We're getting steady requests from university labs and small hosting firms for a rack server that runs GPU jobs day and night, so I'd like us to build a 2U GPU server, about 3,000 a year. It takes two LGA 2011 processors at 145 W each (narrow sockets, sink screws on 56 x 94 mm), 16 DDR4 modules, ten 2.5-inch SATA drives up to 15 mm thick, and four double-width GPU cards. The cards are 267 x 111 x 39 mm, give off 300 W each and have no fans of their own. Add one low-profile network card, and leave two full-height slot openings for later. At the back we need three network ports, two USB and a VGA.

It goes in a normal EIA-310 rack: 482.6 mm across the front, mounting holes 465.1 mm apart, a 450 mm opening, and no more than 88.9 mm high. Keep it within 930 mm behind the mounting face and 50 mm in front, because of the doors. Two people have to lift it, so under 25 kg before the GPU cards go in. The top cover and slide rails are a separate job; just give them seats.

Room air is 10 to 35 °C, in at the front and out at the back, on average no more than 20 K warmer. Processors stay below 90 °C. Power comes from two standard CRPS supplies (73.5 x 40 x 265 mm, C14 inlets, 230 V), and either one must carry the whole machine. Drives and supplies get swapped while it runs, without tools. Releasing a drive should take one finger and no more than 15 N, and a drive mustn't come out by accident. For any other work they'll switch it off and pull it out of the rack.

# The design

**What it draws and what the air must carry**

The processors take 290 W, the cards 1,200 W, memory 64 W, drives 40 W, the chipset 7 W and the fans up to 180 W. That is 1,781 W. I allow some 60 W for the network card and losses, so 1,840 W. At a 20 K rise, in 35 °C air of 1.15 kg/m³, this needs 1,840 / (1.15 x 1,005 x 20) = 0.080 m³/s, or 80 l/s. One 2,000 W supply covers this steady load: 1,840 W is 153 A of the 167 A it can give at 12 V.

**Cards flat, in three corners**

A 111 mm card can't stand in 88.9 mm, so the cards lie flat on riser boards. Two stacked at 40.64 mm pitch take 79.6 mm, and the front left corner has 80.9 mm between the floor and the lowest field of the lid. One card goes front right and one rear left. The supplies fill the rear right.

Each corner gets a cage: a lid, a side wall that carries the riser, and two end plates standing on the floor. Two screws through the tub's side hold it. It lifts out with its cards, and its walls double as an air duct. Cards fixed straight to the tub would save the cages, but the lower front left card could then only be reached past the upper one.

**Drives and fans share the front**

Upright, ten drives at 17.2 mm pitch take 172 mm of width. Lying flat, five at that pitch take 84.7 mm plus a cage floor and roof, more than the 85.8 mm under the cover, so they need three columns and at least 210 mm. That would take about 19 mm from each intake grille. They stand upright.

A single row of fans behind the drives is the usual layout. Its wall would sit at least 174 mm back, against 67 mm for fans placed beside the drive cage. The body would grow from 787 to 894 mm and leave 36 mm for everything that projects behind it. So two 80 mm fans sit in the front corners, two feed the processors and one feeds the rear left cage. Two 40 mm fans blow over the supplies. An 80 mm fan is the largest standard size that fits the height.

The grilles have 3.5 mm square holes at 4.7 mm pitch, 55% open, or about 52% after painting.

**Two processors in one stream**

The processors stand one behind the other, the front one in the 188 mm channel between the front cages and the rear one just behind it, with memory on both sides. If both sinks were tall, the rear one would get mostly air that had passed the front one. The front sink therefore stops 42.5 mm above the underside, and air passes over it to the rear sink, which reaches 80 mm. The low sink has copper fins at 2 mm pitch, so that air also goes through it. The tall one has aluminium fins at 1.6 mm. Both have copper bases with two heat pipes. Four springs press each sink down with 240 N in total, and shoulder screws set that force.

**Releasing a drive with one finger**

A fixed grip with a friction catch would be simpler, but a snagged sleeve could pull a running drive. Instead each carrier has a lever that folds flat. A lug at its top reaches 1.2 mm behind the front panel's edge, and a rocking button holds the lever shut. Pressing the button drops its top edge below the lever's lip. A torsion spring then swings the lever out 44°, until its heel meets the panel. By then the lug is 0.8 mm clear of the edge, and the lever is the handle.

The button's spring gives 5.3 N at rest and 6.5 N at the end of the press, when it acts about 8 mm below the pivot. On a plain face, a press less than 6.5 x 8 / 15 = 3.5 mm below the pivot would take over 15 N. So two ribs stand 3 mm proud on the button's lower half. A fingertip of 8 mm radius aimed at the button's top edge, 5.6 mm above the ribs, falls back only 2.3 mm over that distance, so it meets them first. But the ribs sink as the button turns, and 0.7 mm further on that finger bears on the lever, with the button turned about 2° of the 7° that free the lip. So the finger belongs on the ribs. At their upper edge, 5 mm below the pivot, the button needs 6.5 x 8 / 5 = 10.4 N, and midway between them 6.5 x 8 / 7.2 = 7.2 N.

**Supplies under a shelf**

The supplies slide in from the rear between the tub, a divider and the shelf's own side wall, with about 0.35 mm on each side and 0.5 mm above. The shelf also carries the small fans and a bracket for a later riser.

**The tub and the rack**

The tub is one sheet of 1.21 mm galvanised steel folded into a U. It weighs 4.5 kg; at 2 mm it would weigh 7.5 kg. Ribs pressed 2.4 mm upward stiffen the floor and keep it out of the unit below. Rivets and screws are countersunk, so their heads lie flush with the sides and underside. Each side has six slots for the cover's pins, and two hooks and three M4 threads for the rails. The ears are 1.9 mm steel with die-cast zinc handles.

A vented hood projects from the rear left, to 843 mm.

**Processes at 3,000 a year**

- Tub, front panel, rear wall, drive cage, shelf and ears: turret punch and press brake. This asks for one bend radius per gauge, webs wider than the sheet is thick, and drawn collars where a thread is needed.
- Cage walls and small braces: laser and press brake, with plain outlines.
- Trays (30,000), cage ends (18,000), fan walls (9,000) and slot blanks: progressive dies, which these numbers can keep busy.
- Cage lids: laser blanks with shallow pressed fields and sloped sides.
- Bezels, levers, buttons and pods: injection moulded in flame-retardant PC-ABS, with draft and even walls.
- Sink bases: milled copper. Fins: stamped, folded and soldered.

Fans, supplies, sockets, memory, drives, heat pipes, screws, rivets and clinched hardware are bought.

**Order of assembly**

Clinch the standoffs into the tub. Rivet in the rear wall with its hood and blanks, the fan walls with their fans, and the drive cage. Screw in the backplane and motherboard, then fit processors, sinks and memory. Add the shelf with its fans, then the cables, since some run under the cages, and then the cages with their risers. Fit the front panel and ears. Carriers go in through the panel with their levers open, and the supplies last. Test the earth bond and run the machine hot before packing.

**Check against the brief**

- Rack: met. 482.6 mm across the ears, holes 465.1 mm apart, 440.8 mm over the ear legs for the 450 mm opening, 88 mm high of 88.9. The cover and rails have their seats.
- Depth: met. 843 mm of 930 behind the mounting face, 40 mm of 50 in front.
- Mass: estimated at 17 kg, or about 20 kg with a cover. To be weighed.
- GPU cards: fit met. At front left the front part of the cage's wall steps in and leaves 108 mm to the tub's side. A seated card's body starts about 105 mm from that side, so a card with a straight lower edge clears the wall by 3 mm; with 102 mm it would foul it. The other two cages have the room. The shortest cage leaves 272 mm between its flanges for the 267 mm length. The cards' power leads and end brackets aren't in the model yet and have to be added.
- Network card, ports and later slots: met, with a riser and opening for the card, three RJ45, two USB and a VGA. The later slots have openings and a bracket, but no riser yet.
- Drives: fit and swapping met. 15 mm plus the tray's 0.76 mm lies within its 15.9 mm width. They come out without tools, and the lug holds a carrier until its button is pressed.
- Release force: to be improved, then tested. By calculation it is 10.4 N at the upper edge of the button's ribs and less below it. Friction adds to that, and a finger aimed at the button's top edge bears on the lever before the lip is free, which may take over 15 N. The button's face and the lever's lower edge must be reshaped so that this finger frees the lip. Ribs that stand proud are also easier to knock, so the risk of an accidental press is to be tested too.
- Supplies: they fit and slide out without tools. One carrying the whole machine isn't shown: 1,840 W is 92% of its 2,000 W, with 60 W guessed and no load peaks. Both have to be worked out.
- Air: to be tested. Five main fans move 57 l/s each in free air, but the left side carries 900 W and needs 39 l/s through one path. Its pressure drop has to be set against the fans' curves, and the life of its rear fan, day and night in 48 °C air, confirmed by the maker.
- Processors below 90 °C: to be tested. In 35 °C air a sink may have 55 K / 145 W = 0.38 K/W. The rear one gets warmer air and the low one has the less fin area, so both need a thermal sum before tooling.

One trade-off and two open points remain. The rear left card breathes air that has cooled two others, about 13 K above the room at 39 l/s. A second card at front right would avoid this, but cards face upwards there, so the lower one's slot would run into the motherboard. The buyer has yet to say whether the cards take 48 °C air; if not, this path needs stronger fans. Changing a corner fan means lifting out the cage behind it. And the motherboard can't be made yet: the layers and routes of its fast buses, to the memory, cards and network, still have to be worked out. The model lacks them.

design.py (build123d, millimetres) builds the pieces and their assembly, and ends with product, the parts list, where each made piece names the folder of its shop programs. Its other words: bodies: what moves as one, the first standing still; joins: how the copies of a body hold; joints: a tree, each at 0 in the pose drawn; after: joints that move first; holds_by: the pair that keeps a setting, or hand, or load; stops: copies that meet at the end of a range; springs: their two ends; cables: drawn only; order: each copy with the way it comes from, and how far; show: about six seconds of the product at work; comes_out: pulls right out; yearly: how many are made in a year; spec: the ratings, loads, sizes and flows of such a product; tools: tool points with their payload. Part 1 of 2:

FILE: design.py
"""2U rack GPU server, cover off. x across from the middle, y back from the front panel, z up from the underside."""
from math import asin, atan2, cos, degrees, hypot, radians, sin
from build123d import *

# Sheet gauges; every bend has an inside radius of one thickness
T_THIN, T, T_TUB, T_EAR = 0.76, 0.91, 1.21, 1.9
FLANGE = 12
CLEAR, SINK, CLEAR_M4, SINK_M4, CLINCH, CLINCH_M4 = 3.4, 4.5, 4.5, 7, 4.2, 5.4  # clearance holes, countersinks, seats of standoffs and nuts
COLLAR = {3: 1.0, 4: 1.3}  # height of a drawn, tapped collar by its thread

# Body: EIA-310, 2U
HALF, DEPTH, HEIGHT, WALL_TOP, TOP = 218.5, 787, 88, 87, 86
INNER, FLOOR, UNDER = HALF - T_TUB, T_TUB, TOP - T
EAR_HALF, RACK_X, RACK_Z, RACK_SLOT, EAR_LEG = 241.3, 232.55, (37.7, 66.3), (10, 7), 24
COVER_SLOTS, SIDE_HOLES, RAIL_HOOKS, RAIL_Z = (62, 245, 366, 457, 595, 724), (177, 311, 464), (541, 646), 38
RAIL_HOOK, RAIL_SCREW_Z, PANEL_LEAD = (14, 5, 1.5), 43, (12, 17)
RIB = (12, 2.4)  # width and rise of the ribs that keep the floor out of the next unit
RIBS = [(50, y, 300) for y in (297, 325, 353, 432, 468)] + [(-70, y, 260) for y in (505, 545, 570, 640, 690)]  # middle and length
HANDLE_Z, HANDLE_FEET, HANDLE_OUT, HANDLE_W, HANDLE_BAR, HANDLE_THREAD = 63, 32, 38, 9, 5.5, 8
POD, POD_X, POD_Z, POD_WALL = (18, 31, 13), 232, 16, 1.5
POD_BOSSES, POWER_Y, RESET_Y, LAMP_Y, LAMP_X = [(-4.1, -10.3), (4.1, -10.3)], 8.5, 1.5, -5.6, (-4.8, -2.4, 0, 2.4, 4.8)
GRILLE = [(x, 43.5, 25, 17) for x in (-152.5, 152.5)]  # middle, columns, rows
GRILLE_PITCH, GRILLE_HOLE = 4.7, 3.5
BAY_HALF, BAY_LOW, BAY_HIGH = 86.7, 4.5, 82

# Drive bays: SFF-8201 drives on SFF-8482 sockets
BAY_PITCH, TRAY_HALF, TRAY_LOW, TRAY_HIGH, TRAY_END = 17.2, 7.95, 5.1, 79.8, 126
BAYS = sorted(s * (9.2 + BAY_PITCH * k) for s in (-1, 1) for k in range(5))
DIVIDERS = [(a + b) / 2 for a, b in zip(BAYS, BAYS[1:]) if a * b > 0]
CAGE_HALF, CAGE_FRONT, CAGE_FLOOR, CAGE_ROOF, BACKPLANE_Y = 86.35, 22, 4, 80.2, 134
GUIDE_Y, GUIDE, PARTITION_TABS = (34, 68, 103), (10, 5), (50, 86)
BRIDGE_FRONT, CROSSBAR, BEAD_Y, BEAD = 10, (67, 86), 56, (156, 3, 0.9)
DRIVE, DRIVE_REAR, DRIVE_Z = (7, 100.45, 69.85), 130, 43.45  # drives to 15 thick clear the light pipe
PLUG_X, PLUG_Z = T_THIN - TRAY_HALF + 3.5, DRIVE_Z - 4.8
BACKPLANE_X, BACKPLANE_Z, BACKPLANE_SIZE = (-64.8, 5.2, 74), (12.5, 74.5), (172, 75, 2)

# Carrier latch, as (y, z)
FACE, PLATE, BEZEL_FRONT, BEZEL_BACK, LEDGE, DRAFT = -5, 1.6, -4, 20.4, -0.8, 0.5
LEVER_PIN, BUTTON_PIN, LEVER_W, BUTTON_W, BUTTON_TURN = (0.5, 78), (7, 24), 13, 11, 11
LEVER_LOW, LEVER_TOP, LUG_TOP, LEVER_SLOTS, SLOT_X, SLOT = 25.1, 81.3, 83.2, (31, 44.5, 58), 2.8, (9.5, 3)
PRESS_RIBS, PRESS_OUT = (15.3, 18.3), 3  # heights and rise of the button's ribs, which keep the finger well below its pivot
SPRING_Z, PIPE_X, PIPE_Z, PIPE_D, PIPE_END, BOSS_Z = 17, 4.5, 7.2, 2, 132, (34, 66)
WIRE, COIL_R, COIL_PITCH, COILS, COIL_X, LEGS, LEG_TILT = 0.5, 1.6, 0.6, 4, 3.65, (10, 13), (11.7, 0)
HEEL = (LEVER_PIN[0] - FACE - PLATE, LEVER_TOP - LEVER_PIN[1])  # the lever springs out until its heel bears on the front panel
LEVER_TURN = round(degrees(atan2(*HEEL) - asin(LEVER_PIN[0] / hypot(*HEEL))))

# Fans: side, depth, hole pitch, hole; the walls that carry them
FAN, SMALL_FAN, FAN_Z, SMALL_FAN_Z = (80, 38, 71.5, 4.3), (40, 56, 32, 3.5), 43, 64
FAN_WALLS, CENTRE_Y, CENTRE_X, SMALL_FAN_Y, SMALL_FAN_X = [(-157, 67), (157, 67), (-161, 462)], 223, (-40.5, 40.5), 466, (131, 172)
FAN_TAB, TAB_W, TAB_L = 47, 10, 14
WING_X, WING_L, WING_TOP, STAY_Y, STAY_Z = 82, 36, 50, FAN_WALLS[2][1] + T, 58  # braces
REST_X, REST_Y, REST_W = sum(SMALL_FAN_X) / 2, 403, 50

# GPU cages: two end plates and a wall under each lid
END_W, END_X = 100, INNER - 50
CAGE_ENDS = [(-1, 88, 406), (-1, 478, 774.5), (1, 88, 389)]  # side, front, rear
FL_X, RL_X, FR_X, LID_X, RECESS, STEP, SLOPE = -95, -95, 93, 216.5, 1.2, 3, 55
FL_WALL, FR_WALL = [(-108, 88), (-108, 216), (FL_X, 245), (FL_X, 428)], [(FR_X, 389), (FR_X, 131), (106, 88)]  # clear of the cards' lower edges
LIDS = {  # outline; pressed fields with their depth and corner radius; windows; holes
    "front left": ([*FL_WALL, (-107, 428), (-107, 406), (-LID_X, 406), (-LID_X, 88)],
                   [([(-177, 150), (-138, 150), (-138, 228), (-120, 252), (-120, 360), (-112, 383), (-205, 383), (-177, 346)], RECESS, 6),
                    ([(-240, 118), (-185, 170), (-185, 328), (-240, 384)], STEP, 6)], [], [(-195, 100), (-176, 125), (-128, 125)]),
    "rear left": ([(-LID_X, 468), (-107, 468), (-107, 560), (RL_X, 560), (RL_X, 774.5), (-LID_X, 774.5), (-LID_X, 728), (-193, 710), (-193, 549), (-LID_X, 515)],
                  [([(-168, 540), (-130, 540), (-130, 725), (-155, 755), (-205, 755), (-181, 722), (-181, 556)], RECESS, 6)],
                  [[(-134, 761), (-111, 736), (-111, 761)]], [(-180, 504), (-130, 504)]),
    "front right": ([*FR_WALL, (LID_X, 88), (LID_X, 389)],
                    [([(121, 116), (192, 116), (192, 139), (178, 157), (178, 353), (108, 353), (108, 155), (121, 137)], RECESS, 6),
                     ([(240, 108), (240, 374), (189, 323), (189, 164)], STEP, 6)], [[(186, 383), (206, 366), (206, 383)]], [(179, 94)])}
ISLAND, ISLAND_AT = (34, 174, 14), (142.5, 241)

# Rear: wall, hood, shelf over two CRPS bays, PCIe slot blanks
REAR_Y, REAR_PITCH, REAR_HOLE = 775, 5.2, 4
REAR_VENTS = [(-146, 46, 16, 14), (-33, 30.5, 21, 3), (-8, 61, 2, 8), (8, 61, 3, 8), (39, 63, 7, 8), (70, 65, 3, 7), (56, 24, 3, 6)]
HOOD_X, HOOD_Z, HOOD_Y = (-192, -100), (3.2, 85), 843
PSU, PSU_X, PSU_FRONT, PSU_CARD_Z, LATCH_Y, LATCH_TURN = (73.5, 265, 40), (105.1, 180.2), 520, 12.5, 740, 5
INLET, INLET_AT = (28, 20, 19), (20, 16)
SHELF_X, SHELF_Z, SHELF_FRONT, SHELF_SCREW_Y = 68, 41.7, 508, (560, 740)
DIVIDER_X, DIVIDER_TABS = sum(PSU_X) / 2, (560, 720)
BRACKET_X, BRACKET_FRONT = 92, 517
BLANK_H, BLANK_PITCH, BLANK_HOLE, CARD_PITCH = 18.42, 6, 4.8, 20.32
BLANKS = {"full": (120, 17, 155, 53.5), "low": (79.2, 10, -54.4, 48.5)}  # length, vent columns, x, z of the lower one

# Boards
BOARD_T, RISER_T, STANDOFF_H = 2, 1.6, 6
BOARD_TOP = STANDOFF_H + BOARD_T
BOARD = [(-108, 240), (108, 240), (108, 428), (215, 428), (215, 519), (65, 519), (65, 774), (-108, 774)]
BOARD_HOLES = [(-84, 250), (0, 250), (84, 250), (-84, 418), (84, 418), (152, 447), (76, 488), (142, 488), (207, 488), (-72, 610), (55, 610), (-100, 764), (56, 764)]
CPUS, CPU_TOP, SINK_HOLES, SINK_HOLE = [(2, 335), (-16, 499)], 16, (56, 94), 5.5  # narrow LGA 2011 pattern
DIMMS = [(x + s * (44 + 9.5 * k), y) for x, y in CPUS for s in (-1, 1) for k in range(4)]
CHIPSET, CHIP, VGA_X, LAN_X, STACK_X = (10, 695), (25, 25, 2.2), -70, (-12, 6), 35.5
SLOT_SIZE, SLOT_DEPTH, TAB_LENGTH, KEY, TAB_LOW, TAB_HIGH, RISER_TOP = (89, 7.5, 11), 7.6, 84.3, 30, 11.9, 20.3, 83  # PCIe x16 edge
UPPER_CARD_Z, CARD_SHIFT = 78, -12  # dual-slot cards of 267 x 111.15 clear floor, lid and end plates
RISERS = {  # the way it faces; top edge, edge tabs, slots and screws as (y, z) about its first tab
    "front left": (-1, [(-92, RISER_TOP), (76, RISER_TOP), (76, 60), (96, 52), (138, 44)], (0, 92), [(-41, UPPER_CARD_Z - k * 2 * CARD_PITCH) for k in (0, 1)], [(-80, 60), (40, 60)]),
    "rear left": (-1, [(-60, RISER_TOP), (50, RISER_TOP)], (0,), [(CARD_SHIFT, UPPER_CARD_Z)], [(-40, 62), (40, 62)]),
    "right": (1, [(-60, RISER_TOP), (50, RISER_TOP)], (0,), [(CARD_SHIFT, 41)], [(-40, 75), (40, 75)])}
RISER_SEATS = [("front left", FL_X, 4, 344), ("rear left", RL_X, 4, 685), ("right", FR_X, 4, 298), ("right", RL_X - T_TUB, 10, 699)]  # wall, standoff, y
FAN_HEADERS = [(-68, 246), (68, 246), (-85, 400), (-22, 246), (22, 246), (131, 447), (172, 447)]
GPU_HEADERS, SATA_HEADERS = [(-45, 250), (45, 250), (-85, 280), (-86, 590)], [(-85, 312), (-85, 340), (-85, 368)]
DRIVE_HEADER, PANEL_HEADER, BACKPLANE_INLET, SATA_X, SATA_Z = (94, 368), (-101, 270), (-35, 64), -6.2, 49

# Heat sinks
BASE, HEAT_PIPE, HEAT_PIPE_X, SCREW_HEAD_Z = (80, 106, 4.5), (80, 8, 3), (-12, 12), 30
FIN, FIN_PITCH, LOW_PITCH, FIN_Z = 0.3, 1.6, 2, CPU_TOP + BASE[2]
FINS = {"low": (84, 22, 40), "lower": (84, 38, 50), "middle": (84, 21.5, 26), "short": (70, 21.5, 6), "edge": (84, 21.5, 6)}  # length, height, count
LOW_LOCK = 8
CHIP_SINK = (36, 12, 2.5, 1.2, 9)  # side, height, base, fin, fins

UP, DOWN, FRONT, BACK, RIGHT, LEFT = (0, 0, 1), (0, 0, -1), (0, -1, 0), (0, 1, 0), (1, 0, 0), (-1, 0, 0)
ON, BELOW, CUT = (Align.CENTER, Align.CENTER, Align.MIN), (Align.CENTER, Align.CENTER, Align.MAX), Mode.SUBTRACT


def seats(way, points):
    """Places whose z points the given way; a fastener's head lies on that side."""
    return [Plane(p, x_dir=BACK if way[0] else RIGHT, z_dir=way).location for p in points]


def square(pitch_u, pitch_v):
    return [(i * pitch_u / 2, j * pitch_v / 2) for i in (-1, 1) for j in (-1, 1)]


def on_side(side, points, x=HALF):
    return seats((side, 0, 0), [(side * x, y, z) for y, z in points])


# Fasteners
CAGE_RIVETS = seats(DOWN, [(x, y, 0) for x in (-93.5, 93.5) for y in (40, 110)])
FAN_RIVETS = seats(DOWN, [(x + s * FAN_TAB, y + 8.5, 0) for x, y in FAN_WALLS for s in (-1, 1)])
WING_RIVETS = seats(DOWN, [(s * (WING_X + 8), CENTRE_Y - y, 0) for s in (-1, 1) for y in (9, WING_L - 6)])
REST_RIVETS, STAY_RIVET = seats(DOWN, [(REST_X + s * 17, REST_Y + 8.5, 0) for s in (-1, 1)]), on_side(-1, [(STAY_Y + 8.5, STAY_Z)])
REAR_RIVETS = (seats(DOWN, [(x, 782, 0) for x in (-208, -40, 50)]) + on_side(-1, [(782, 20), (782, 68)]) + on_side(1, [(782, 54), (782, 74)]))
TUB_RIVETS = CAGE_RIVETS + FAN_RIVETS + WING_RIVETS + REST_RIVETS + STAY_RIVET + REAR_RIVETS
BRIDGE_RIVETS = seats(UP, [(x + s * FAN_TAB, y + 8.5, TOP) for x, y in FAN_WALLS[:2] for s in (-1, 1)])
HOOD_RIVETS = seats(FRONT, [(x, REAR_Y, z) for x in (HOOD_X[0] - 7, HOOD_X[1] + 7) for z in (20, 74)])
FLOOR_SCREWS = seats(UP, [(x, y, CAGE_FLOOR + T) for x in (BAYS[1], BAYS[-2]) for y in (50, 118)])
STANDOFFS, FLOOR_STANDOFFS = seats(UP, [(x, y, 0) for x, y in BOARD_HOLES]), [p * Pos(0, 0, -CAGE_FLOOR - T) for p in FLOOR_SCREWS]
END_COLLARS = [p for s in (-1, 1) for p in on_side(s, [(7, FAN_Z)], END_W / 2 + T_TUB)]
CAGE_SCREWS = [p for s, front, rear in CAGE_ENDS for p in on_side(s, [(front + 7, FAN_Z), (rear - 7, FAN_Z)])]
SHELF_SCREWS = on_side(1, [(y, 49) for y in SHELF_SCREW_Y])
BRACKET_SCREW = seats(FRONT, [(BRACKET_X - 8, REAR_Y - T, 66)])
EAR_SEATS = {s: on_side(s, [(14, 32), (14, 68)], HALF + T_EAR) for s in (-1, 1)}
EAR_SCREWS = EAR_SEATS[-1] + EAR_SEATS[1]
EAR_NUTS = [p * Pos(0, 0, -T_EAR - T_TUB - T) * Rot(180, 0, 0) for p in EAR_SCREWS]
RAIL_SCREWS = [p for s in (-1, 1) for p in on_side(s, [(y, RAIL_SCREW_Z) for y in SIDE_HOLES])]
HANDLE_SCREWS = {s: seats(BACK, [(s * RACK_X, 0, HANDLE_Z + k * HANDLE_FEET / 2) for k in (-1, 1)]) for s in (-1, 1)}
POD_SCREWS = {s: seats(BACK, [(s * POD_X + u, 0, POD_Z + v) for u, v in POD_BOSSES]) for s in (-1, 1)}
BACKPLANE_SCREWS = seats(BACK, [(x, BACKPLANE_Y + BACKPLANE_SIZE[2], z) for z in BACKPLANE_Z for x in BACKPLANE_X])
BLANK_SEATS = {kind: seats(FRONT, [(x, REAR_Y, z + k * CARD_PITCH) for k in (0, 1)]) for kind, (_, _, x, z) in BLANKS.items()}
BLANK_SCREW = {kind: Pos(length / 2 - 4.8, 0, T_THIN) for kind, (length, *_) in BLANKS.items()}
BLANK_SCREWS = [p * BLANK_SCREW[kind] for kind in BLANKS for p in BLANK_SEATS[kind]]
DRIVE_SCREWS = seats(LEFT, [(-TRAY_HALF, DRIVE_REAR - y, DRIVE_Z + s * 61.72 / 2) for y in (14, 90.6) for s in (-1, 1)])
BEZEL_SCREWS = seats(BACK, [(0, CAGE_FRONT + T_THIN, z) for z in BOSS_Z])
RISER_STANDOFFS = [seats((RISERS[kind][0], 0, 0), [(x, y + v, z) for v, z in RISERS[kind][4]]) for kind, x, _, y in RISER_SEATS]
ROOF_GUIDES = [Plane((x, y, CAGE_ROOF), x_dir=FRONT if x < 0 else BACK, z_dir=DOWN).location for x in DIVIDERS for y in GUIDE_Y]
FLOOR_GUIDES = [Plane((x, y, CAGE_FLOOR + T), x_dir=BACK if x < 0 else FRONT, z_dir=UP).location for x in DIVIDERS for y in GUIDE_Y]
HOOKS = [p for s in (-1, 1) for p in on_side(s, [(y, RAIL_Z) for y in RAIL_HOOKS])]


# Features; each adds to, or cuts, the part that is being built
def across(axis, at):
    """Sketch plane across an axis: (y, z) for x, (x, z) for y, (x, y) for z."""
    return {"x": Plane.YZ.offset(at), "y": Plane.XZ.offset(-at), "z": Plane.XY.offset(at)}[axis]


def push(sketch, axis, length, **options):
    extrude(sketch, amount=abs(length), dir=Vector(*(length * (a == axis) for a in "xyz")).normalized(), **options)


def block(x, y, z, mode=Mode.ADD):
    with Locations((min(x), min(y), min(z))):
        Box(*(abs(b - a) for a, b in (x, y, z)), align=Align.MIN, mode=mode)


def prism(axis, points, start, end, radius=0, **options):
    with BuildSketch(across(axis, start)) as sketch:
        Polygon(*points, align=None)
        if radius:
            fillet(sketch.vertices(), radius)
    push(sketch.sketch, axis, end - start, **options)


def band(axis, path, start, end, t=T):
    """Sheet bent along a path, with the metal on the path's left."""
    path = [Vector(p) for p in path]
    lefts = [(b - a).normalized().rotate(Axis.Z, 90) for a, b in zip(path, path[1:])]
    other = [p + (a + b) * t / (1 + a.dot(b)) for p, a, b in zip(path, lefts[:1] + lefts, lefts + lefts[-1:])]
    with BuildSketch(across(axis, start)) as sketch:
        Polygon(*path, *reversed(other), align=None)
        for p, q, a, b in zip(path[1:], other[1:], lefts, lefts[1:]):
            for corner, radius in zip((p, q) if a.cross(b).Z > 0 else (q, p), (2 * t, t)):
                fillet(sketch.vertices().sort_by_distance(corner)[0], radius)
    push(sketch.sketch, axis, end - start)


def windows(axis, start, end, centres, width, height, radius=0):
    with BuildSketch(across(axis, start)) as sketch:
        with Locations(*centres):
            RectangleRounded(width, height, radius) if radius else Rectangle(width, height)
    push(sketch.sketch, axis, end - start, mode=CUT)


def vents(axis, start, end, fields, pitch, hole):
    """Fields of square holes (middle, columns, rows), each let in as one pierced plate."""
    plates, tiles = [], []
    for u, v, columns, rows in fields:
        plane, rim = across(axis, start) * Pos(u, v), Wire.make_rect(columns * pitch, rows * pitch)
        squares = [Pos((i - (columns - 1) / 2) * pitch, (j - (rows - 1) / 2) * pitch) * Wire.make_rect(hole, hole) for i in range(columns) for j in range(rows)]
        plates.append(plane * Face(rim))
        tiles.append(plane * Face(rim, squares))
    push(Sketch(plates), axis, end - start, mode=CUT)
    push(Sketch(tiles), axis, end - start)


def holes(places, d=CLEAR, depth=5):
    with Locations(*places):
        Cylinder(d / 2, depth, align=BELOW, mode=CUT)


def countersinks(places, d=CLEAR, top=SINK):
    holes(places, d)
    with Locations(*places):
        Cone(d / 2, top / 2, (top - d) / 2, align=BELOW, mode=CUT)


def collars(places, under, thread=3, t=T):
    """Drawn and tapped collars in a sheet that lies so far under the screws' heads."""
    with Locations(*[p * Pos(0, 0, -under - t) for p in places]):
        Cylinder((thread + t) / 2, COLLAR[thread], align=BELOW)
    holes(places, thread, under + 3)


def beads(runs, width, rise, top, t):
    """Ribs along x, embossed upward from a sheet's top face."""
    for z, mode in ((top, Mode.ADD), (top - t, CUT)):
        with BuildSketch(across("z", z)) as sketch:
            for x, y, length in runs:
                with Locations((x, y)):
                    RectangleRounded(length + 2 * rise, width + 2 * rise, 1 + rise)
        extrude(sketch.sketch, amount=rise, taper=45, mode=mode)


def guides(places):
    """Lanced tabs that stand square to the sheet."""
    with Locations(*[p * Pos(0, GUIDE[1] / 2) for p in places]):
        Box(*GUIDE, T, align=BELOW, mode=CUT)
    with Locations(*[p * Pos(0, 0, -T) for p in places]):
        Box(GUIDE[0], T, GUIDE[1] + T / 2, align=ON)


def fan_seat(centres, y, fan, opening, screw):
    holes(seats(FRONT, [(x, y, z) for x, z in centres]), opening, T)
    holes(seats(FRONT, [(x + u, y, z + v) for x, z in centres for u, v in square(fan[2], fan[2])]), screw, T)


# Chassis
def make_tub():
    length, width, rise = RAIL_HOOK
    with BuildPart() as hook:
        arch = [(-length / 2, 0), (rise - length / 2, rise), (length / 2 - rise, rise), (length / 2, 0)]
        prism("y", arch + [(u, v - T_TUB) for u, v in reversed(arch)], -width / 2, width / 2)
    with BuildPart() as tub:
        band("y", [(-HALF, WALL_TOP), (-HALF, 0), (HALF, 0), (HALF, WALL_TOP)], T, DEPTH, T_TUB)
        for y in COVER_SLOTS:  # the cover's pins drop in and slide forward
            prism("x", [(y + 6, HEIGHT), (y - 5, HEIGHT), (y - 5, 82), (y - 13, 82), (y - 13, 77), (y + 6, 77)], -HALF, HALF, mode=CUT)
        countersinks(TUB_RIVETS + CAGE_SCREWS + SHELF_SCREWS)
        holes(EAR_SCREWS + [p for s in (-1, 1) for p in on_side(s, [(y, 69) for y in SIDE_HOLES])], CLEAR_M4)
        collars(RAIL_SCREWS, 0, 4, T_TUB)
        holes([p * Pos(0, 0, FLOOR) for p in STANDOFFS + FLOOR_STANDOFFS], CLINCH)
        beads(RIBS, *RIB, FLOOR, T_TUB)
        windows("z", 0, FLOOR, [(DIVIDER_X, y) for y in DIVIDER_TABS], T + 0.4, TAB_W + 0.4)
        holes(on_side(-1, [PANEL_LEAD]), 6)  # control lead
        with Locations(*HOOKS):  # seats of the slide rails
            Box(length, width, T_TUB, align=BELOW, mode=CUT)
            add(hook.part)
    return tub.part


def make_front_panel():
    with BuildPart() as panel:
        band("z", [(-INNER, EAR_LEG), (-INNER, 0), (INNER, 0), (INNER, EAR_LEG)], 3, HEIGHT - 2 * T)
        band("x", [(BRIDGE_FRONT, HEIGHT), (0, HEIGHT), (0, 0)], 4 - INNER, INNER - 4)
        block((-BAY_HALF, BAY_HALF), (0, T), (BAY_LOW, BAY_HIGH), CUT)
        holes(EAR_NUTS, CLINCH_M4)
        holes(on_side(-1, [PANEL_LEAD]), 11)  # clears the grommet
        vents("y", 0, T, GRILLE, GRILLE_PITCH, GRILLE_HOLE)
    return panel.part

def make_ear(side):
    with BuildPart() as ear:
        band("z", [(side * x, y) for x, y in [(HALF, EAR_LEG), (HALF, -T_EAR), (EAR_HALF, -T_EAR)]][::side], 0, HEIGHT, T_EAR)
        windows("y", -T_EAR, 0, [(side * RACK_X, z) for z in RACK_Z], *RACK_SLOT, 3.4)
        countersinks(EAR_SEATS[side] + HANDLE_SCREWS[side], CLEAR_M4, SINK_M4)
        countersinks(POD_SCREWS[side], 2.5)
        if side < 0:
            block((-POD_X, -HALF), (-T_EAR, 18), (PANEL_LEAD[1] - 6, PANEL_LEAD[1] + 6), CUT)  # control lead
    return ear.part

def make_handle(tapped=True):
    """A loop whose feet stand on y = 0."""
    outer, inner = (HANDLE_FEET + HANDLE_BAR) / 2 + 1, (HANDLE_FEET - HANDLE_BAR) / 2 - 1
    with BuildPart() as handle:
        with BuildSketch(Plane.YZ) as loop:
            Polygon((0, -outer), (0, outer), (-HANDLE_OUT, outer - 3), (-HANDLE_OUT, 3 - outer), align=None)
            fillet(loop.vertices().group_by(Axis.X)[0], 15)
            RectangleRounded(2 * (HANDLE_OUT - HANDLE_BAR), 2 * inner, 10, mode=CUT)
        extrude(amount=HANDLE_W / 2, both=True, taper=2)
        if tapped:
            holes(seats(BACK, [(0, 0, k * HANDLE_FEET / 2) for k in (-1, 1)]), 4, HANDLE_THREAD)
            holes(seats(BACK, [(0, 0, k * HANDLE_FEET / 2) for k in (-1, 1)]), 3.3, HANDLE_THREAD + 2)
    return handle.part


def make_pod(controls):
    """Open at z = 0. The left one holds the control board."""
    w, h, d = POD
    with BuildPart() as pod:
        with BuildSketch():
            RectangleRounded(w, h, 2.5)
        extrude(amount=d, taper=1)
        fillet(pod.edges().group_by(Axis.Z)[-1], 1)
        with BuildSketch():
            RectangleRounded(w - 2 * POD_WALL, h - 2 * POD_WALL, 1)
        extrude(amount=d - POD_WALL, taper=1, mode=CUT)
        foot = RISER_T if controls else 0
        with Locations(*[(u, v, foot) for u, v in POD_BOSSES]):
            Cone(2, 2.15, d - POD_WALL - foot, align=ON)
            Cone(0.95, 0.85, 7, align=ON, mode=CUT)
        if controls:
            holes([Pos(0, POWER_Y, d)], 7, 2)
            holes([Pos(0, RESET_Y, d)], 2.5, 2)
            holes([Pos(u, LAMP_Y, d) for u in LAMP_X], 1.4, 2)
    return pod.part


def make_power_button():
    with BuildPart() as button:
        Cylinder(3.25, 3.6, align=ON)
        fillet(button.edges().sort_by(Axis.Z)[-1], 0.5)
        Cylinder(4.2, 1, align=ON)  # keeps it behind the pod's face
        Cylinder(1.85, 2.4, align=ON, mode=CUT)
    return button.part


def make_drive_cage():
    side, top = CAGE_HALF + T, CAGE_ROOF + T
    with BuildPart() as cage:
        band("y", [(side + FLANGE, FLOOR + T), (side, FLOOR + T), (side, top), (-side, top), (-side, FLOOR + T), (-side - FLANGE, FLOOR + T)], CAGE_FRONT, BACKPLANE_Y - 5)
        band("x", [(BACKPLANE_Y, 70), (BACKPLANE_Y, top), (100, top)], -82, 82)
        holes(CAGE_RIVETS)
        collars(BACKPLANE_SCREWS[3:], BACKPLANE_SIZE[2])
        guides(ROOF_GUIDES)
        windows("z", CAGE_ROOF, top, [(x, 117) for x in BAYS], 4, 3)
        windows("z", CAGE_ROOF, top, [(0, y) for y in PARTITION_TABS], T_EAR + 0.3, TAB_W + 0.3)
    return cage.part


def make_cage_floor():
    with BuildPart() as floor:
        block((-86, 86), (CAGE_FRONT, BACKPLANE_Y - 5), (CAGE_FLOOR, CAGE_FLOOR + T))
        for x in BACKPLANE_X:
            band("x", [(100, CAGE_FLOOR), (BACKPLANE_Y, CAGE_FLOOR), (BACKPLANE_Y, 17)], x - TAB_W / 2, x + TAB_W / 2)
        countersinks(FLOOR_SCREWS)
        collars(BACKPLANE_SCREWS[:3], BACKPLANE_SIZE[2])
        guides(FLOOR_GUIDES)
        windows("z", CAGE_FLOOR, CAGE_FLOOR + T, [(0, y) for y in PARTITION_TABS], T_EAR + 0.3, TAB_W + 0.3)
    return floor.part


def make_partition():
    with BuildPart() as partition:
        block((-T_EAR / 2, T_EAR / 2), (CAGE_FRONT + 2, TRAY_END), (CAGE_FLOOR + T, CAGE_ROOF))
        for y in PARTITION_TABS:
            block((-T_EAR / 2, T_EAR / 2), (y - TAB_W / 2, y + TAB_W / 2), (CAGE_FLOOR, CAGE_ROOF + T))
    return partition.part


def make_bridge():
    side = CAGE_HALF + 2 * T
    with BuildPart() as bridge:
        band("y", [(side, 66), (side, TOP), (-side, TOP), (-side, 66)], BRIDGE_FRONT, CROSSBAR[0] - 4)
        block((-CAGE_HALF, CAGE_HALF), (BRIDGE_FRONT, CROSSBAR[0]), (UNDER, TOP))
        block((-LID_X, LID_X), CROSSBAR, (UNDER, TOP))
        beads([(0, BEAD_Y, BEAD[0])], *BEAD[1:], TOP, T)
        windows("z", UNDER, TOP, [(-49, 24), (49, 24)], 22, 4, 1.9)  # keyholes for the cover
        windows("z", UNDER, TOP, [(-49, 24), (49, 24)], 7, 10, 1.9)
        holes(seats(UP, [(x + u, 16, TOP) for x in (-78, -8, 78) for u in (-2.5, 2.5)]), 2)
        countersinks(BRIDGE_RIVETS)
    return bridge.part


def make_fan_wall():
    with BuildPart() as wall:
        block((-FAN[0] / 2, FAN[0] / 2), (0, T), (FLOOR, UNDER))
        block((-FAN_TAB, FAN_TAB), (0, T), (FLOOR + 4, UNDER - 4))
        for x in (-FAN_TAB, FAN_TAB):
            band("x", [(TAB_L, UNDER), (0, UNDER), (0, FLOOR), (TAB_L, FLOOR)], x - TAB_W / 2, x + TAB_W / 2)
            holes(seats(DOWN, [(x, 8.5, 0)]), depth=TOP)
        fan_seat([(0, FAN_Z)], 0, FAN, 76, 5)
    return wall.part


def make_centre_wall():
    with BuildPart() as wall:
        block((-80, 80), (0, T), (FLOOR, UNDER))
        block((-WING_X - T, WING_X + T), (0, T), (WING_TOP + 4, UNDER))
        band("z", [(-WING_X, -WING_L), (-WING_X, 0), (WING_X, 0), (WING_X, -WING_L)], FLOOR + 4, WING_TOP)
        for s in (-1, 1):
            band("y", [(s * WING_X, WING_TOP), (s * WING_X, FLOOR), (s * (WING_X + TAB_L), FLOOR)][::s], -WING_L, -4)
        holes([Pos(0, -CENTRE_Y) * p for p in WING_RIVETS])
        fan_seat([(x, FAN_Z) for x in CENTRE_X], 0, FAN, 76, 5)
    return wall.part


def make_fan_stay():
    with BuildPart() as stay:
        band("z", [(-INNER, STAY_Y + TAB_L), (-INNER, STAY_Y), (16 - INNER, STAY_Y)], STAY_Z - 10, STAY_Z + 10)
        holes(STAY_RIVET)
    return stay.part


def make_fan_rest():
    top = SMALL_FAN_Z - SMALL_FAN[0] / 2
    with BuildPart() as rest:
        band("x", [(REST_Y + TAB_L, top), (REST_Y, top), (REST_Y, FLOOR), (REST_Y + TAB_L, FLOOR)], REST_X - REST_W / 2, REST_X + REST_W / 2)
        holes(REST_RIVETS)
    return rest.part


def make_rear_wall():
    edge, back = INNER - 2 * T, REAR_Y + T
    with BuildPart() as wall:
        band("x", [(DEPTH, WALL_TOP), (REAR_Y, WALL_TOP), (REAR_Y, SHELF_Z)], -edge, edge)
        band("x", [(REAR_Y, SHELF_Z), (REAR_Y, FLOOR), (DEPTH, FLOOR)], -edge, SHELF_X)
        band("z", [(-INNER, DEPTH), (-INNER, REAR_Y), (0, REAR_Y)], FLOOR + 2 * T, WALL_TOP - 2 * T)
        band("z", [(0, REAR_Y), (INNER, REAR_Y), (INNER, DEPTH)], SHELF_Z, WALL_TOP - 2 * T)
        holes(REAR_RIVETS)
        countersinks(HOOD_RIVETS)
        collars(BLANK_SCREWS, T_THIN)
        collars(BRACKET_SCREW, T)
        for _, columns, x, z in BLANKS.values():
            windows("y", REAR_Y, back, [(x - 1, z), (x - 1, z + CARD_PITCH)], columns * BLANK_PITCH, 12)
        windows("y", REAR_Y, back, [(VGA_X, BOARD_TOP + 6.3)], 20, 11)  # ports
        windows("y", REAR_Y, back, [(x, BOARD_TOP + 6.75) for x in LAN_X], 15, 13)
        windows("y", REAR_Y, back, [(STACK_X, BOARD_TOP + 15.5)], 17, 30)
        vents("y", REAR_Y, back, REAR_VENTS, REAR_PITCH, REAR_HOLE)
    return wall.part


def make_hood():
    (left, right), (low, high), front = HOOD_X, HOOD_Z, REAR_Y + T
    with BuildPart() as hood:
        band("x", [(front, low), (HOOD_Y, low), (HOOD_Y, high), (front, high)], left + 2 * T, right - 2 * T)
        band("z", [(right + FLANGE, front + T), (right, front + T), (right, HOOD_Y), (left, HOOD_Y), (left, front + T), (left - FLANGE, front + T)], low + 2 * T, high - 2 * T)
        holes(HOOD_RIVETS)
        vents("y", HOOD_Y - T, HOOD_Y, [(sum(HOOD_X) / 2, sum(HOOD_Z) / 2, 15, 13)], REAR_PITCH, REAR_HOLE)
    return hood.part


def make_shelf():
    top, side = SHELF_Z + T, SHELF_X - T
    with BuildPart() as shelf:
        band("y", [(100, top), (side, top), (side, FLOOR)], PSU_FRONT + 2, REAR_Y - 1)
        band("y", [(SHELF_X + T, SHELF_Z), (INNER, SHELF_Z), (INNER, 54)], SHELF_FRONT, REAR_Y - 3)
        block((100, INNER - 2 * T), (REAR_Y - 3, REAR_Y - 1), (SHELF_Z, top))
        band("x", [(SMALL_FAN_Y, UNDER), (SMALL_FAN_Y, SHELF_Z), (SHELF_FRONT, SHELF_Z)], SMALL_FAN_X[0] - 21, SMALL_FAN_X[1] + 21)
        fan_seat([(x, SMALL_FAN_Z) for x in SMALL_FAN_X], SMALL_FAN_Y, SMALL_FAN, 34, 4.3)
        collars(SHELF_SCREWS, T_TUB)
        windows("z", SHELF_Z, top, [(DIVIDER_X, y) for y in DIVIDER_TABS], T + 0.4, TAB_W + 0.4)
        windows("z", SHELF_Z, top, [(x + 14, LATCH_Y + 20.8) for x in PSU_X], 12, 8)  # latch seats
    return shelf.part


def make_supply_divider():
    sides = (DIVIDER_X - T / 2, DIVIDER_X + T / 2)
    with BuildPart() as divider:
        block(sides, (PSU_FRONT + 2, REAR_Y - 1), (FLOOR, SHELF_Z))
        for y in DIVIDER_TABS:
            block(sides, (y - TAB_W / 2, y + TAB_W / 2), (0, SHELF_Z + T))
    return divider.part


def make_card_bracket():
    foot = SHELF_Z + T
    with BuildPart() as bracket:
        band("y", [(BRACKET_X - 16, foot), (BRACKET_X + T, foot), (BRACKET_X + T, TOP), (BRACKET_X - 7, TOP)], BRACKET_FRONT, REAR_Y - 5)
        band("z", [(BRACKET_X + T, 700), (BRACKET_X + T, REAR_Y), (BRACKET_X - 13, REAR_Y)], foot + 4, TOP - 4)
        countersinks(BRACKET_SCREW)
        holes(seats(RIGHT, [(BRACKET_X + T, y, 74) for y in (556, 730)]), CLINCH)  # for a further riser
    return bracket.part


def make_blank(kind):
    length, columns, *_ = BLANKS[kind]
    with BuildPart() as blank:
        with BuildSketch():
            RectangleRounded(length, BLANK_H, 1.5)
        extrude(amount=T_THIN)
        vents("z", 0, T_THIN, [(-1, 0, columns, 2)], BLANK_PITCH, BLANK_HOLE)
        countersinks([BLANK_SCREW[kind]])
    return blank.part


# GPU cages
def embossed_sheet(name):
    """The sheet of a lid with its pressed fields, before it is trimmed."""
    with BuildPart() as sheet:
        block((-300, 300), (0, 850), (UNDER, TOP))
        for points, depth, radius in LIDS[name][1]:
            prism("z", points, UNDER, UNDER - depth, radius, taper=SLOPE)
            prism("z", points, TOP, TOP - depth, radius, taper=SLOPE, mode=CUT)
        if name == "front right":
            for z, mode in ((TOP - RECESS, Mode.ADD), (UNDER - RECESS, CUT)):
                with BuildSketch(across("z", z)), Locations(ISLAND_AT):
                    RectangleRounded(*ISLAND)
                extrude(amount=RECESS, taper=SLOPE, mode=mode)
    return sheet.part


def make_lid(name):
    outline, _, openings, bores = LIDS[name]
    with BuildPart() as lid:
        add(embossed_sheet(name))
        prism("z", outline, 0, HEIGHT, 1.5, mode=Mode.INTERSECT)
        for points in openings:
            prism("z", points, 0, HEIGHT, 2, mode=CUT)
        holes(seats(UP, [(x, y, TOP) for x, y in bores]))
    return lid.part


def make_cage_end():
    half = END_W / 2
    with BuildPart() as end:
        band("x", [(FLANGE, UNDER), (0, UNDER), (0, FLOOR)], 2 * T - half, half - 2 * T)
        band("z", [(-half, FLANGE), (-half, 0), (half, 0), (half, FLANGE)], 4, UNDER - 2 * T)
        collars(END_COLLARS, T_TUB)
        windows("y", 0, T, [(0, FAN_Z - 20), (0, FAN_Z + 20)], 84, 30, 3)
        holes(seats(FRONT, [(x, 0, FAN_Z) for x in (-30, 30)]))  # for the cards' end brackets
    return end.part


def lid_flange(x, side, start, end):
    band("y", [(x, 60), (x, UNDER), (x + side * FLANGE, UNDER)][::-side], start, end, T_TUB)


def make_front_left_wall():
    with BuildPart() as wall:
        band("z", FL_WALL, 12, UNDER - 2 * T_TUB, T_TUB)
        block((-100, -90), (256, 430), (0, 50), CUT)
        lid_flange(FL_WALL[0][0], -1, 104, 206)
        lid_flange(FL_X, -1, 255, 426)
        windows("x", -114, -104, [(175, 66)], 26, 14, 6.95)  # for the cards' power leads
        holes([p * Pos(0, 0, T_TUB) for p in RISER_STANDOFFS[0]], CLINCH)
    return wall.part


def make_rear_left_wall():
    with BuildPart() as wall:
        lid_flange(RL_X, -1, 562, 772)
        block((RL_X - T_TUB, RL_X), (562, 772), (40, 60))
        holes([p * Pos(0, 0, T_TUB) for p in RISER_STANDOFFS[1] + RISER_STANDOFFS[3]], CLINCH)
    return wall.part


def make_front_right_wall():
    with BuildPart() as wall:
        band("z", FR_WALL, 22, UNDER - 2 * T_TUB, T_TUB)
        lid_flange(FR_X, 1, 141, 387)
        holes([p * Pos(0, 0, T_TUB) for p in RISER_STANDOFFS[2]], CLINCH)
    return wall.part


# Drive carrier, about the middle of its bay
def make_tray():
    with BuildPart() as tray:
        band("y", [(TRAY_HALF, TRAY_HIGH), (-TRAY_HALF, TRAY_HIGH), (-TRAY_HALF, TRAY_LOW), (TRAY_HALF, TRAY_LOW)], CAGE_FRONT + 4, TRAY_END, T_THIN)
        band("z", [(-TRAY_HALF, 60), (-TRAY_HALF, CAGE_FRONT), (TRAY_HALF, CAGE_FRONT)], 11, 76, T_THIN)
        countersinks(DRIVE_SCREWS)
        holes(BEZEL_SCREWS, 2.5)
        windows("x", -TRAY_HALF, 0, [(78, DRIVE_Z)], 56, 40, 4)
        vents("y", CAGE_FRONT, CAGE_FRONT + T_THIN, [(0.4, 50, 2, 5)], 4.8, 3.6)
    return tray.part


def make_bezel():
    def pocket(x, z, start, end, mode=CUT):
        prism("y", [(x[0], z[0]), (x[1], z[0]), (x[1], z[1]), (x[0], z[1])], start, end, taper=DRAFT, mode=mode)

    with BuildPart() as bezel:
        pocket((-8.2, 8.2), (5, 81.5), CAGE_FRONT, BEZEL_FRONT, Mode.ADD)
        pocket((-5.9, 5.9), (11.5, 26.9), BEZEL_FRONT, BEZEL_BACK)  # button
        pocket((-6.9, 6.9), (28.4, 80), BEZEL_FRONT, BEZEL_BACK)  # lever
        pocket((-6.9, 6.9), (24.8, 40), BEZEL_FRONT, LEDGE)
        pocket((-6.9, 6.9), (70, 84), BEZEL_FRONT, 9)
        pocket((-6.7, 1.5), (6.5, 10), CAGE_FRONT, BEZEL_FRONT + 1.5)
        windows("y", BEZEL_BACK, CAGE_FRONT, [(0, 50)], 10.4, 23)
        with Locations(*seats(FRONT, [(0, BEZEL_BACK, z) for z in BOSS_Z])):
            Cone(2.2, 2.1, 6, align=ON)
        with Locations(*seats(FRONT, [(0, BEZEL_BACK, SPRING_Z)])):
            Cone(1.5, 1.2, 15, align=ON)  # guides the spring
        with Locations(*BEZEL_SCREWS):
            Cone(0.85, 0.95, 9, align=BELOW, mode=CUT)
        with Locations(*seats(BACK, [(PIPE_X, BEZEL_FRONT, PIPE_Z)])):  # the light pipe's seat, and its way in
            Cylinder(PIPE_D / 2 + 0.05, 2.5, align=ON, mode=CUT)
        with Locations(*seats(BACK, [(PIPE_X, BEZEL_FRONT + 2.5, PIPE_Z)])):
            Cone(PIPE_D / 2 + 0.05, PIPE_D / 2 + 0.27, CAGE_FRONT - BEZEL_FRONT - 2.5, align=ON, mode=CUT)
        holes(seats(RIGHT, [(9, *LEVER_PIN), (9, *BUTTON_PIN)]), 1.98, 18)  # the knurled pins are pressed in
    return bezel.part


def lever_cuts(front, mode):
    """Vent slots, and the two finger grooves above them."""
    for heights, length, depth in ((LEVER_SLOTS, SLOT[0], PLATE + 0.3), ((71.8,), 15, 0.5)):
        with BuildSketch(across("y", front)) as slots, Locations(*[(s * SLOT_X, z) for s in (-1, 1) for z in heights]):
            SlotOverall(length, SLOT[1], rotation=90)
        push(slots.sketch, "y", FACE + depth - front, mode=mode)

def make_lever():
    back, (y, z) = FACE + PLATE, LEVER_PIN
    with BuildPart() as lever:
        prism("x", [(FACE, LEVER_LOW), (back, LEVER_LOW), (back, LEVER_TOP), (FACE, LEVER_TOP)], 0, LEVER_W / 2, both=True, taper=DRAFT)
        prism("x", [(FACE + 1, 26), (LEDGE, 26), (LEDGE, 29), (2.8, z - 5), (2.8, z - 1), (FACE + 1, z - 1)], -0.7, 0.7)  # rib
        with BuildSketch(Plane.YZ):
            with Locations(LEVER_PIN):
                Circle(2.8)
            Polygon((FACE + 1, z - 1.2), (y, z - 1.2), (y, z + 1.2), (FACE + 1, z + 1.2), align=None)
            Polygon((T + 0.4, z), (3.3, z), (3.3, LUG_TOP), (T + 0.4, LUG_TOP), align=None)  # lug behind the front panel
            Polygon((-2.9, 23.4), (-2.4, 23.4), (LEDGE, LEVER_LOW), (LEDGE, 26.3), (FACE + 1, 26.3), (FACE + 1, LEVER_LOW), (-2.9, LEVER_LOW), align=None)  # lip
        extrude(amount=3, both=True)
        holes(seats(RIGHT, [(4, y, z)]), 2.2, 8)
        lever_cuts(FACE - 1, CUT)
    return lever.part


def make_button():
    """A rocker: its top edge holds the lever's lip; a finger and a tail stop it against the bezel. Ribs take the press."""
    with BuildPart() as button:
        with BuildSketch(Plane.YZ):
            Polygon((FACE, 14), (-3, 14), (-3, 21), (4, 21), (12, 24), (12, 25.84), (4, 23), (2, 23), (2, 26.8), (0.5, 26.8), (0.5, 23),
                    (-3.1, 23), (-3.1, 24.6), (FACE, 24.6), align=None)
            with Locations(BUTTON_PIN):
                Circle(2.4)
        extrude(amount=BUTTON_W / 2, both=True, taper=DRAFT)
        for z in PRESS_RIBS:
            prism("x", [(FACE - PRESS_OUT, z - 0.7), (FACE + 1, z - 0.7), (FACE + 1, z + 0.7), (FACE - PRESS_OUT, z + 0.7)], 0, BUTTON_W / 2 - 0.5, both=True, taper=DRAFT)
        holes(seats(RIGHT, [(6, *BUTTON_PIN)]), 2.2, 12)
        with Locations(*seats(BACK, [(0, -3.5, SPRING_Z)])):
            Cylinder(1.4, 2.5, align=ON)
    return button.part


def make_light_pipe():
    with BuildPart() as pipe:
        Cylinder(PIPE_D / 2, PIPE_END - BEZEL_FRONT, align=ON)
    return pipe.part

def make_spring(outer, wire, length):
    with BuildPart() as spring:
        Cylinder(outer / 2, length, align=ON)
        Cylinder(outer / 2 - wire, length, align=ON, mode=CUT)
    return spring.part


BUTTON_SPRING, SINK_SPRING = (4.5, 0.5, BEZEL_BACK + 3), (7.8, 1.1, SCREW_HEAD_Z - FIN_Z)  # outer, wire, fitted length
COIL_TURN = 360 * COILS + 90 - sum(LEG_TILT)
COIL_W = COIL_PITCH * COIL_TURN / 360
LEG_WAYS = [Vector(0, -sin(radians(LEG_TILT[0])), -cos(radians(LEG_TILT[0]))), Vector(0, cos(radians(LEG_TILT[1])), sin(radians(LEG_TILT[1])))]
LEG_ROOTS = [Vector(x, *LEVER_PIN) + way.rotate(Axis.X, turn) * COIL_R for x, way, turn in zip((COIL_X, COIL_X + COIL_W), LEG_WAYS, (-90, 90))]
LEG_TIPS = [root + way * length for root, way, length in zip(LEG_ROOTS, LEG_WAYS, LEGS)]


def make_lever_spring():
    with BuildPart() as spring:
        with Locations(*seats(RIGHT, [(COIL_X - WIRE / 2, *LEVER_PIN)])):
            add(make_spring(2 * COIL_R + WIRE + 0.02, WIRE + 0.02, COIL_W + WIRE))
        for root, way, length in zip(LEG_ROOTS, LEG_WAYS, LEGS):
            with Locations(Plane(root, z_dir=way)):
                Cylinder(WIRE / 2 - 0.005, length, align=ON)
    return spring.part


# Boards
def riser_outline(kind):
    side, top, tabs, *_ = RISERS[kind]
    edge = [(-TAB_LENGTH / 2, TAB_HIGH), (-TAB_LENGTH / 2, TAB_LOW), (KEY - 0.95, TAB_LOW), (KEY - 0.95, TAB_HIGH),
            (KEY + 0.95, TAB_HIGH), (KEY + 0.95, TAB_LOW), (TAB_LENGTH / 2, TAB_LOW), (TAB_LENGTH / 2, TAB_HIGH)]
    points = [(top[0][0], TAB_HIGH), *[(y + u, z) for y in tabs for u, z in edge], (top[-1][0], TAB_HIGH), *reversed(top)]
    return [(side * y, z) for y, z in points][::side]


def make_board(outline, t, bores, d=3.2):
    with BuildPart() as board:
        prism("z", outline, 0, t, 0.6)
        holes([Pos(x, y, t) for x, y in bores], d)
    return board.part


def make_motherboard():
    return make_board(BOARD, BOARD_T, BOARD_HOLES)


def make_riser(kind):
    side, *_, screws = RISERS[kind]
    return make_board(riser_outline(kind), RISER_T, [(side * y, z) for y, z in screws])


def make_backplane():
    w, h, t = BACKPLANE_SIZE
    with BuildPart() as board:
        add(make_board([(-w / 2, 5), (w / 2, 5), (w / 2, 5 + h), (-w / 2, 5 + h)], t, [(x, z) for x in BACKPLANE_X for z in BACKPLANE_Z]))
        windows("z", 0, t, [(x + 4.9, 42) for x in BAYS[:-1]], 5, 32, 2)  # air
    return board.part


def make_control_board():
    return make_board([(-7, -13.5), (7, -13.5), (7, 13.5), (-7, 13.5)], RISER_T, POD_BOSSES, 2.4)


# Heat sinks
def make_sink_base():
    with BuildPart() as base:
        Box(*BASE, align=ON)
        holes([Pos(u, v, BASE[2]) for u, v in square(*SINK_HOLES)], SINK_HOLE)
        windows("z", BASE[2] - HEAT_PIPE[2], BASE[2], [(x, 0) for x in HEAT_PIPE_X], HEAT_PIPE[1] + 0.1, HEAT_PIPE[0] + 0.1, 4)
    return base.part


def fin_pitch(kind):
    """The low sink is the more open, so that air goes through it rather than over it."""
    return LOW_PITCH if kind == "low" else FIN_PITCH


def fin_flanges(kind):
    """Spans of the folded edges along a fin, with their height."""
    length, height, _ = FINS[kind]
    return [(0, length, 0)] + ([(0, LOW_LOCK, height), (length - LOW_LOCK, length, height)] if kind == "low" else [(0, length, height)])


def make_fins(kind):
    """Zipper fins in x and y, stacked along z."""
    length, height, count = FINS[kind]
    with BuildPart() as fins:
        with Locations(*[(0, 0, k * fin_pitch(kind)) for k in range(count)]):
            Box(length, height, FIN, align=Align.MIN)
        for start, end, y in fin_flanges(kind):
            block((start, end), (y, y - FIN if y else FIN), (0, (count - 1) * fin_pitch(kind) + FIN))
    return fins.part


def chip_sink_section():
    side, height, base, fin, count = CHIP_SINK
    starts = [side / 2 - k * (side - fin) / (count - 1) for k in range(count)]
    comb = [p for x in starts for p in ((x, base), (x, height), (x - fin, height), (x - fin, base))]
    return [(-side / 2, 0), (side / 2, 0), *comb[1:-1]]


def make_chip_sink():
    with BuildPart() as sink:
        prism("y", chip_sink_section(), -CHIP_SINK[0] / 2, CHIP_SINK[0] / 2)
    return sink.part


# Bought parts
def turned(*profile, recess=0):
    """A round part from its half section (r, z), with a cross recess of that width in its top."""
    with BuildPart() as part:
        with BuildSketch(Plane.XZ):
            Polygon(*profile, align=None)
        revolve(axis=Axis.Z)
        if recess:
            with Locations(Pos(0, 0, profile[-1][1])), PolarLocations(0, 2, angular_range=180):
                Box(recess, recess / 4, recess / 2.5, align=BELOW, mode=CUT)
    return part.part


def make_pan_screw(d, length, head, height):
    return turned((0, -length), (d / 2 - 0.3, -length), (d / 2, 0.4 - length), (d / 2, 0), (head / 2, 0), (head / 2, 0.45 * height), (0.3 * head, height), (0, height), recess=0.5 * head)


def make_flat_screw(d, length, head):
    return turned((0, -length), (d / 2, -length), (d / 2, (d - head) / 2), (head / 2, 0), (0, 0), recess=0.5 * head)


def make_rivet(grip):
    return turned((0.9, -grip - 2), (1.6, -grip - 2), (2.3, -grip - 1), (2.3, -grip), (1.6, -grip), (1.6, 1.6 - SINK / 2), (SINK / 2, 0), (0.9, 0))


def make_standoff(length):
    return turned((1.5, 0), (CLINCH / 2, 0), (CLINCH / 2, length), (1.5, length))


def make_grommet():
    return turned((2, -3), (4.5, -3), (4.5, -1.5), (3, -1.5), (3, 0), (4.5, 0), (4.5, 1.5), (2, 1.5))


def make_clinch_nut():
    return turned((2, -0.9), (CLINCH_M4 / 2, -0.9), (CLINCH_M4 / 2, 0), (3.95, 0), (3.95, 2), (2, 2))


def make_pin():
    return turned((0, 0), (0.8, 0), (1, 0.2), (1, 15.8), (0.8, 16), (0, 16))


def make_sink_screw():
    return turned((0, -21), (2, -21), (2, -16), (2.5, -16), (2.5, 0), (4, 0), (4, 3), (0, 3), recess=4)


def make_fan_frame(side, depth, pitch, hole):
    """Its outlet lies on z = 0."""
    with BuildPart() as frame:
        with BuildSketch(Plane.XY, Plane.XY.offset(depth - 4)):
            RectangleRounded(side, side, (side - pitch) / 2)
        extrude(amount=4)
        Cylinder(side / 2 - 0.3, depth, align=ON)
        Cylinder(side / 2 - 1.8, depth, align=ON, mode=CUT)
        holes([Pos(u, v, z) for u, v in square(pitch, pitch) for z in (4, depth)], hole, 4)
        Cylinder(0.22 * side, 4, align=ON)
        with PolarLocations(0, 2, 45, 180):
            Box(side - 2, 2.5, 3, align=ON)
        holes([Pos(0, 0, 4)], 3, 3)
        holes([Pos(0, 0, 2.5)], 6, 2.5)
    return frame.part


def make_fan_rotor(side, depth, *_):
    with BuildPart() as rotor:
        with Locations((0, 0, depth / 2 + 2)), PolarLocations(side / 4 + 2, 7):
            Box(side / 2 - 4, 1, 0.36 * side, rotation=(40, 0, 0))
        Cylinder(side / 2 - 2.6, depth, align=ON, mode=Mode.INTERSECT)
        with Locations((0, 0, 4.5)):
            Cylinder(0.22 * side, depth - 6, align=ON)
            Cylinder(1.45, 3, align=BELOW)
        with Locations((0, 0, 2.4)):  # retaining ring
            Cylinder(2.7, 1, align=BELOW)
    return rotor.part


def make_socket(size, slot, depth, lead=0.6):
    """A housing on z = 0, with a funnelled slot in its top."""
    with BuildPart() as socket:
        Box(*size, align=ON)
        with Locations((0, 0, size[2])):
            Box(*slot, depth, align=BELOW, mode=CUT)
        prism("z", [(u * (slot[0] / 2 + lead), v * (slot[1] / 2 + lead)) for u, v in ((-1, -1), (1, -1), (1, 1), (-1, 1))], size[2], size[2] - lead, taper=45, mode=CUT)
    return socket.part


def make_pcie_slot():
    with BuildPart() as slot:
        add(make_socket(SLOT_SIZE, (TAB_LENGTH + 0.4, 1.8), SLOT_DEPTH, 1))
        block((KEY - 0.8, KEY + 0.8), (-1, 1), (0, SLOT_SIZE[2] - 1))
    return slot.part


def make_dimm_slot():
    with BuildPart() as slot:
        Box(6.5, 142, 6, align=ON)
        with Locations((0, -67.5), (0, 67.5)):
            Box(5.5, 7, 16, align=ON)
        block((-0.7, 0.7), (-66.68, 66.68), (2.4, 16), CUT)
        with Locations((0, -66.68, 15), (0, 66.68, 15)):  # noses of the latches
            Box(1.4, 1.2, 2)
    return slot.part


def make_dimm():
    with BuildPart() as dimm:
        Box(1.4, 133.35, 31.25, align=ON)
        with Locations(*[(0, s * (10 + 13 * k), 18) for s in (-1, 1) for k in range(4)]):
            Box(3.6, 10, 12)
        windows("x", -1, 1, [(-66.68, 12.7), (66.68, 12.7)], 4.2, 2.4)
    return dimm.part


def make_cpu_socket():  # without the lid and levers that clamp the processor
    with BuildPart() as socket:
        Box(66, 104, 4, align=ON)
        with Locations(*square(*SINK_HOLES)):
            Cylinder(4, 6, align=ON)
            Cylinder(2, 6, align=ON, mode=CUT)
        block((-22.6, 22.6), (-26.35, 26.35), (3, 4), CUT)
    return socket.part


def make_chip(*size):
    with BuildPart() as chip:
        Box(*size, align=ON)
    return chip.part


def make_heat_pipe():
    with BuildPart() as pipe:
        with BuildSketch():
            SlotOverall(*HEAT_PIPE[:2], rotation=90)
        extrude(amount=HEAT_PIPE[2])
    return pipe.part


def make_jack(width, depth, height, usb=False):
    """A shielded RJ45 jack whose mouth lies on y = 0, alone or over two USB ports."""
    z = height - 12
    with BuildPart() as jack:
        block((-width / 2, width / 2), (-depth, 0), (0, height))
        for half, top in ((5.95, 6.8), (3.15, 8.4), (2.03, 10.2)):
            block((-half, half), (-15, 0), (z, z + top), CUT)
        if usb:
            windows("y", -10, 0, [(0, 4.5), (0, 13)], 12.5, 5.1)
    return jack.part


def make_vga():
    with BuildPart() as vga:
        block((-15.4, 15.4), (-20, 0), (0, 12.5))
        prism("y", [(-7.2, 2.4), (7.2, 2.4), (8.4, 10.2), (-8.4, 10.2)], 0, 6, 2)
    return vga.part
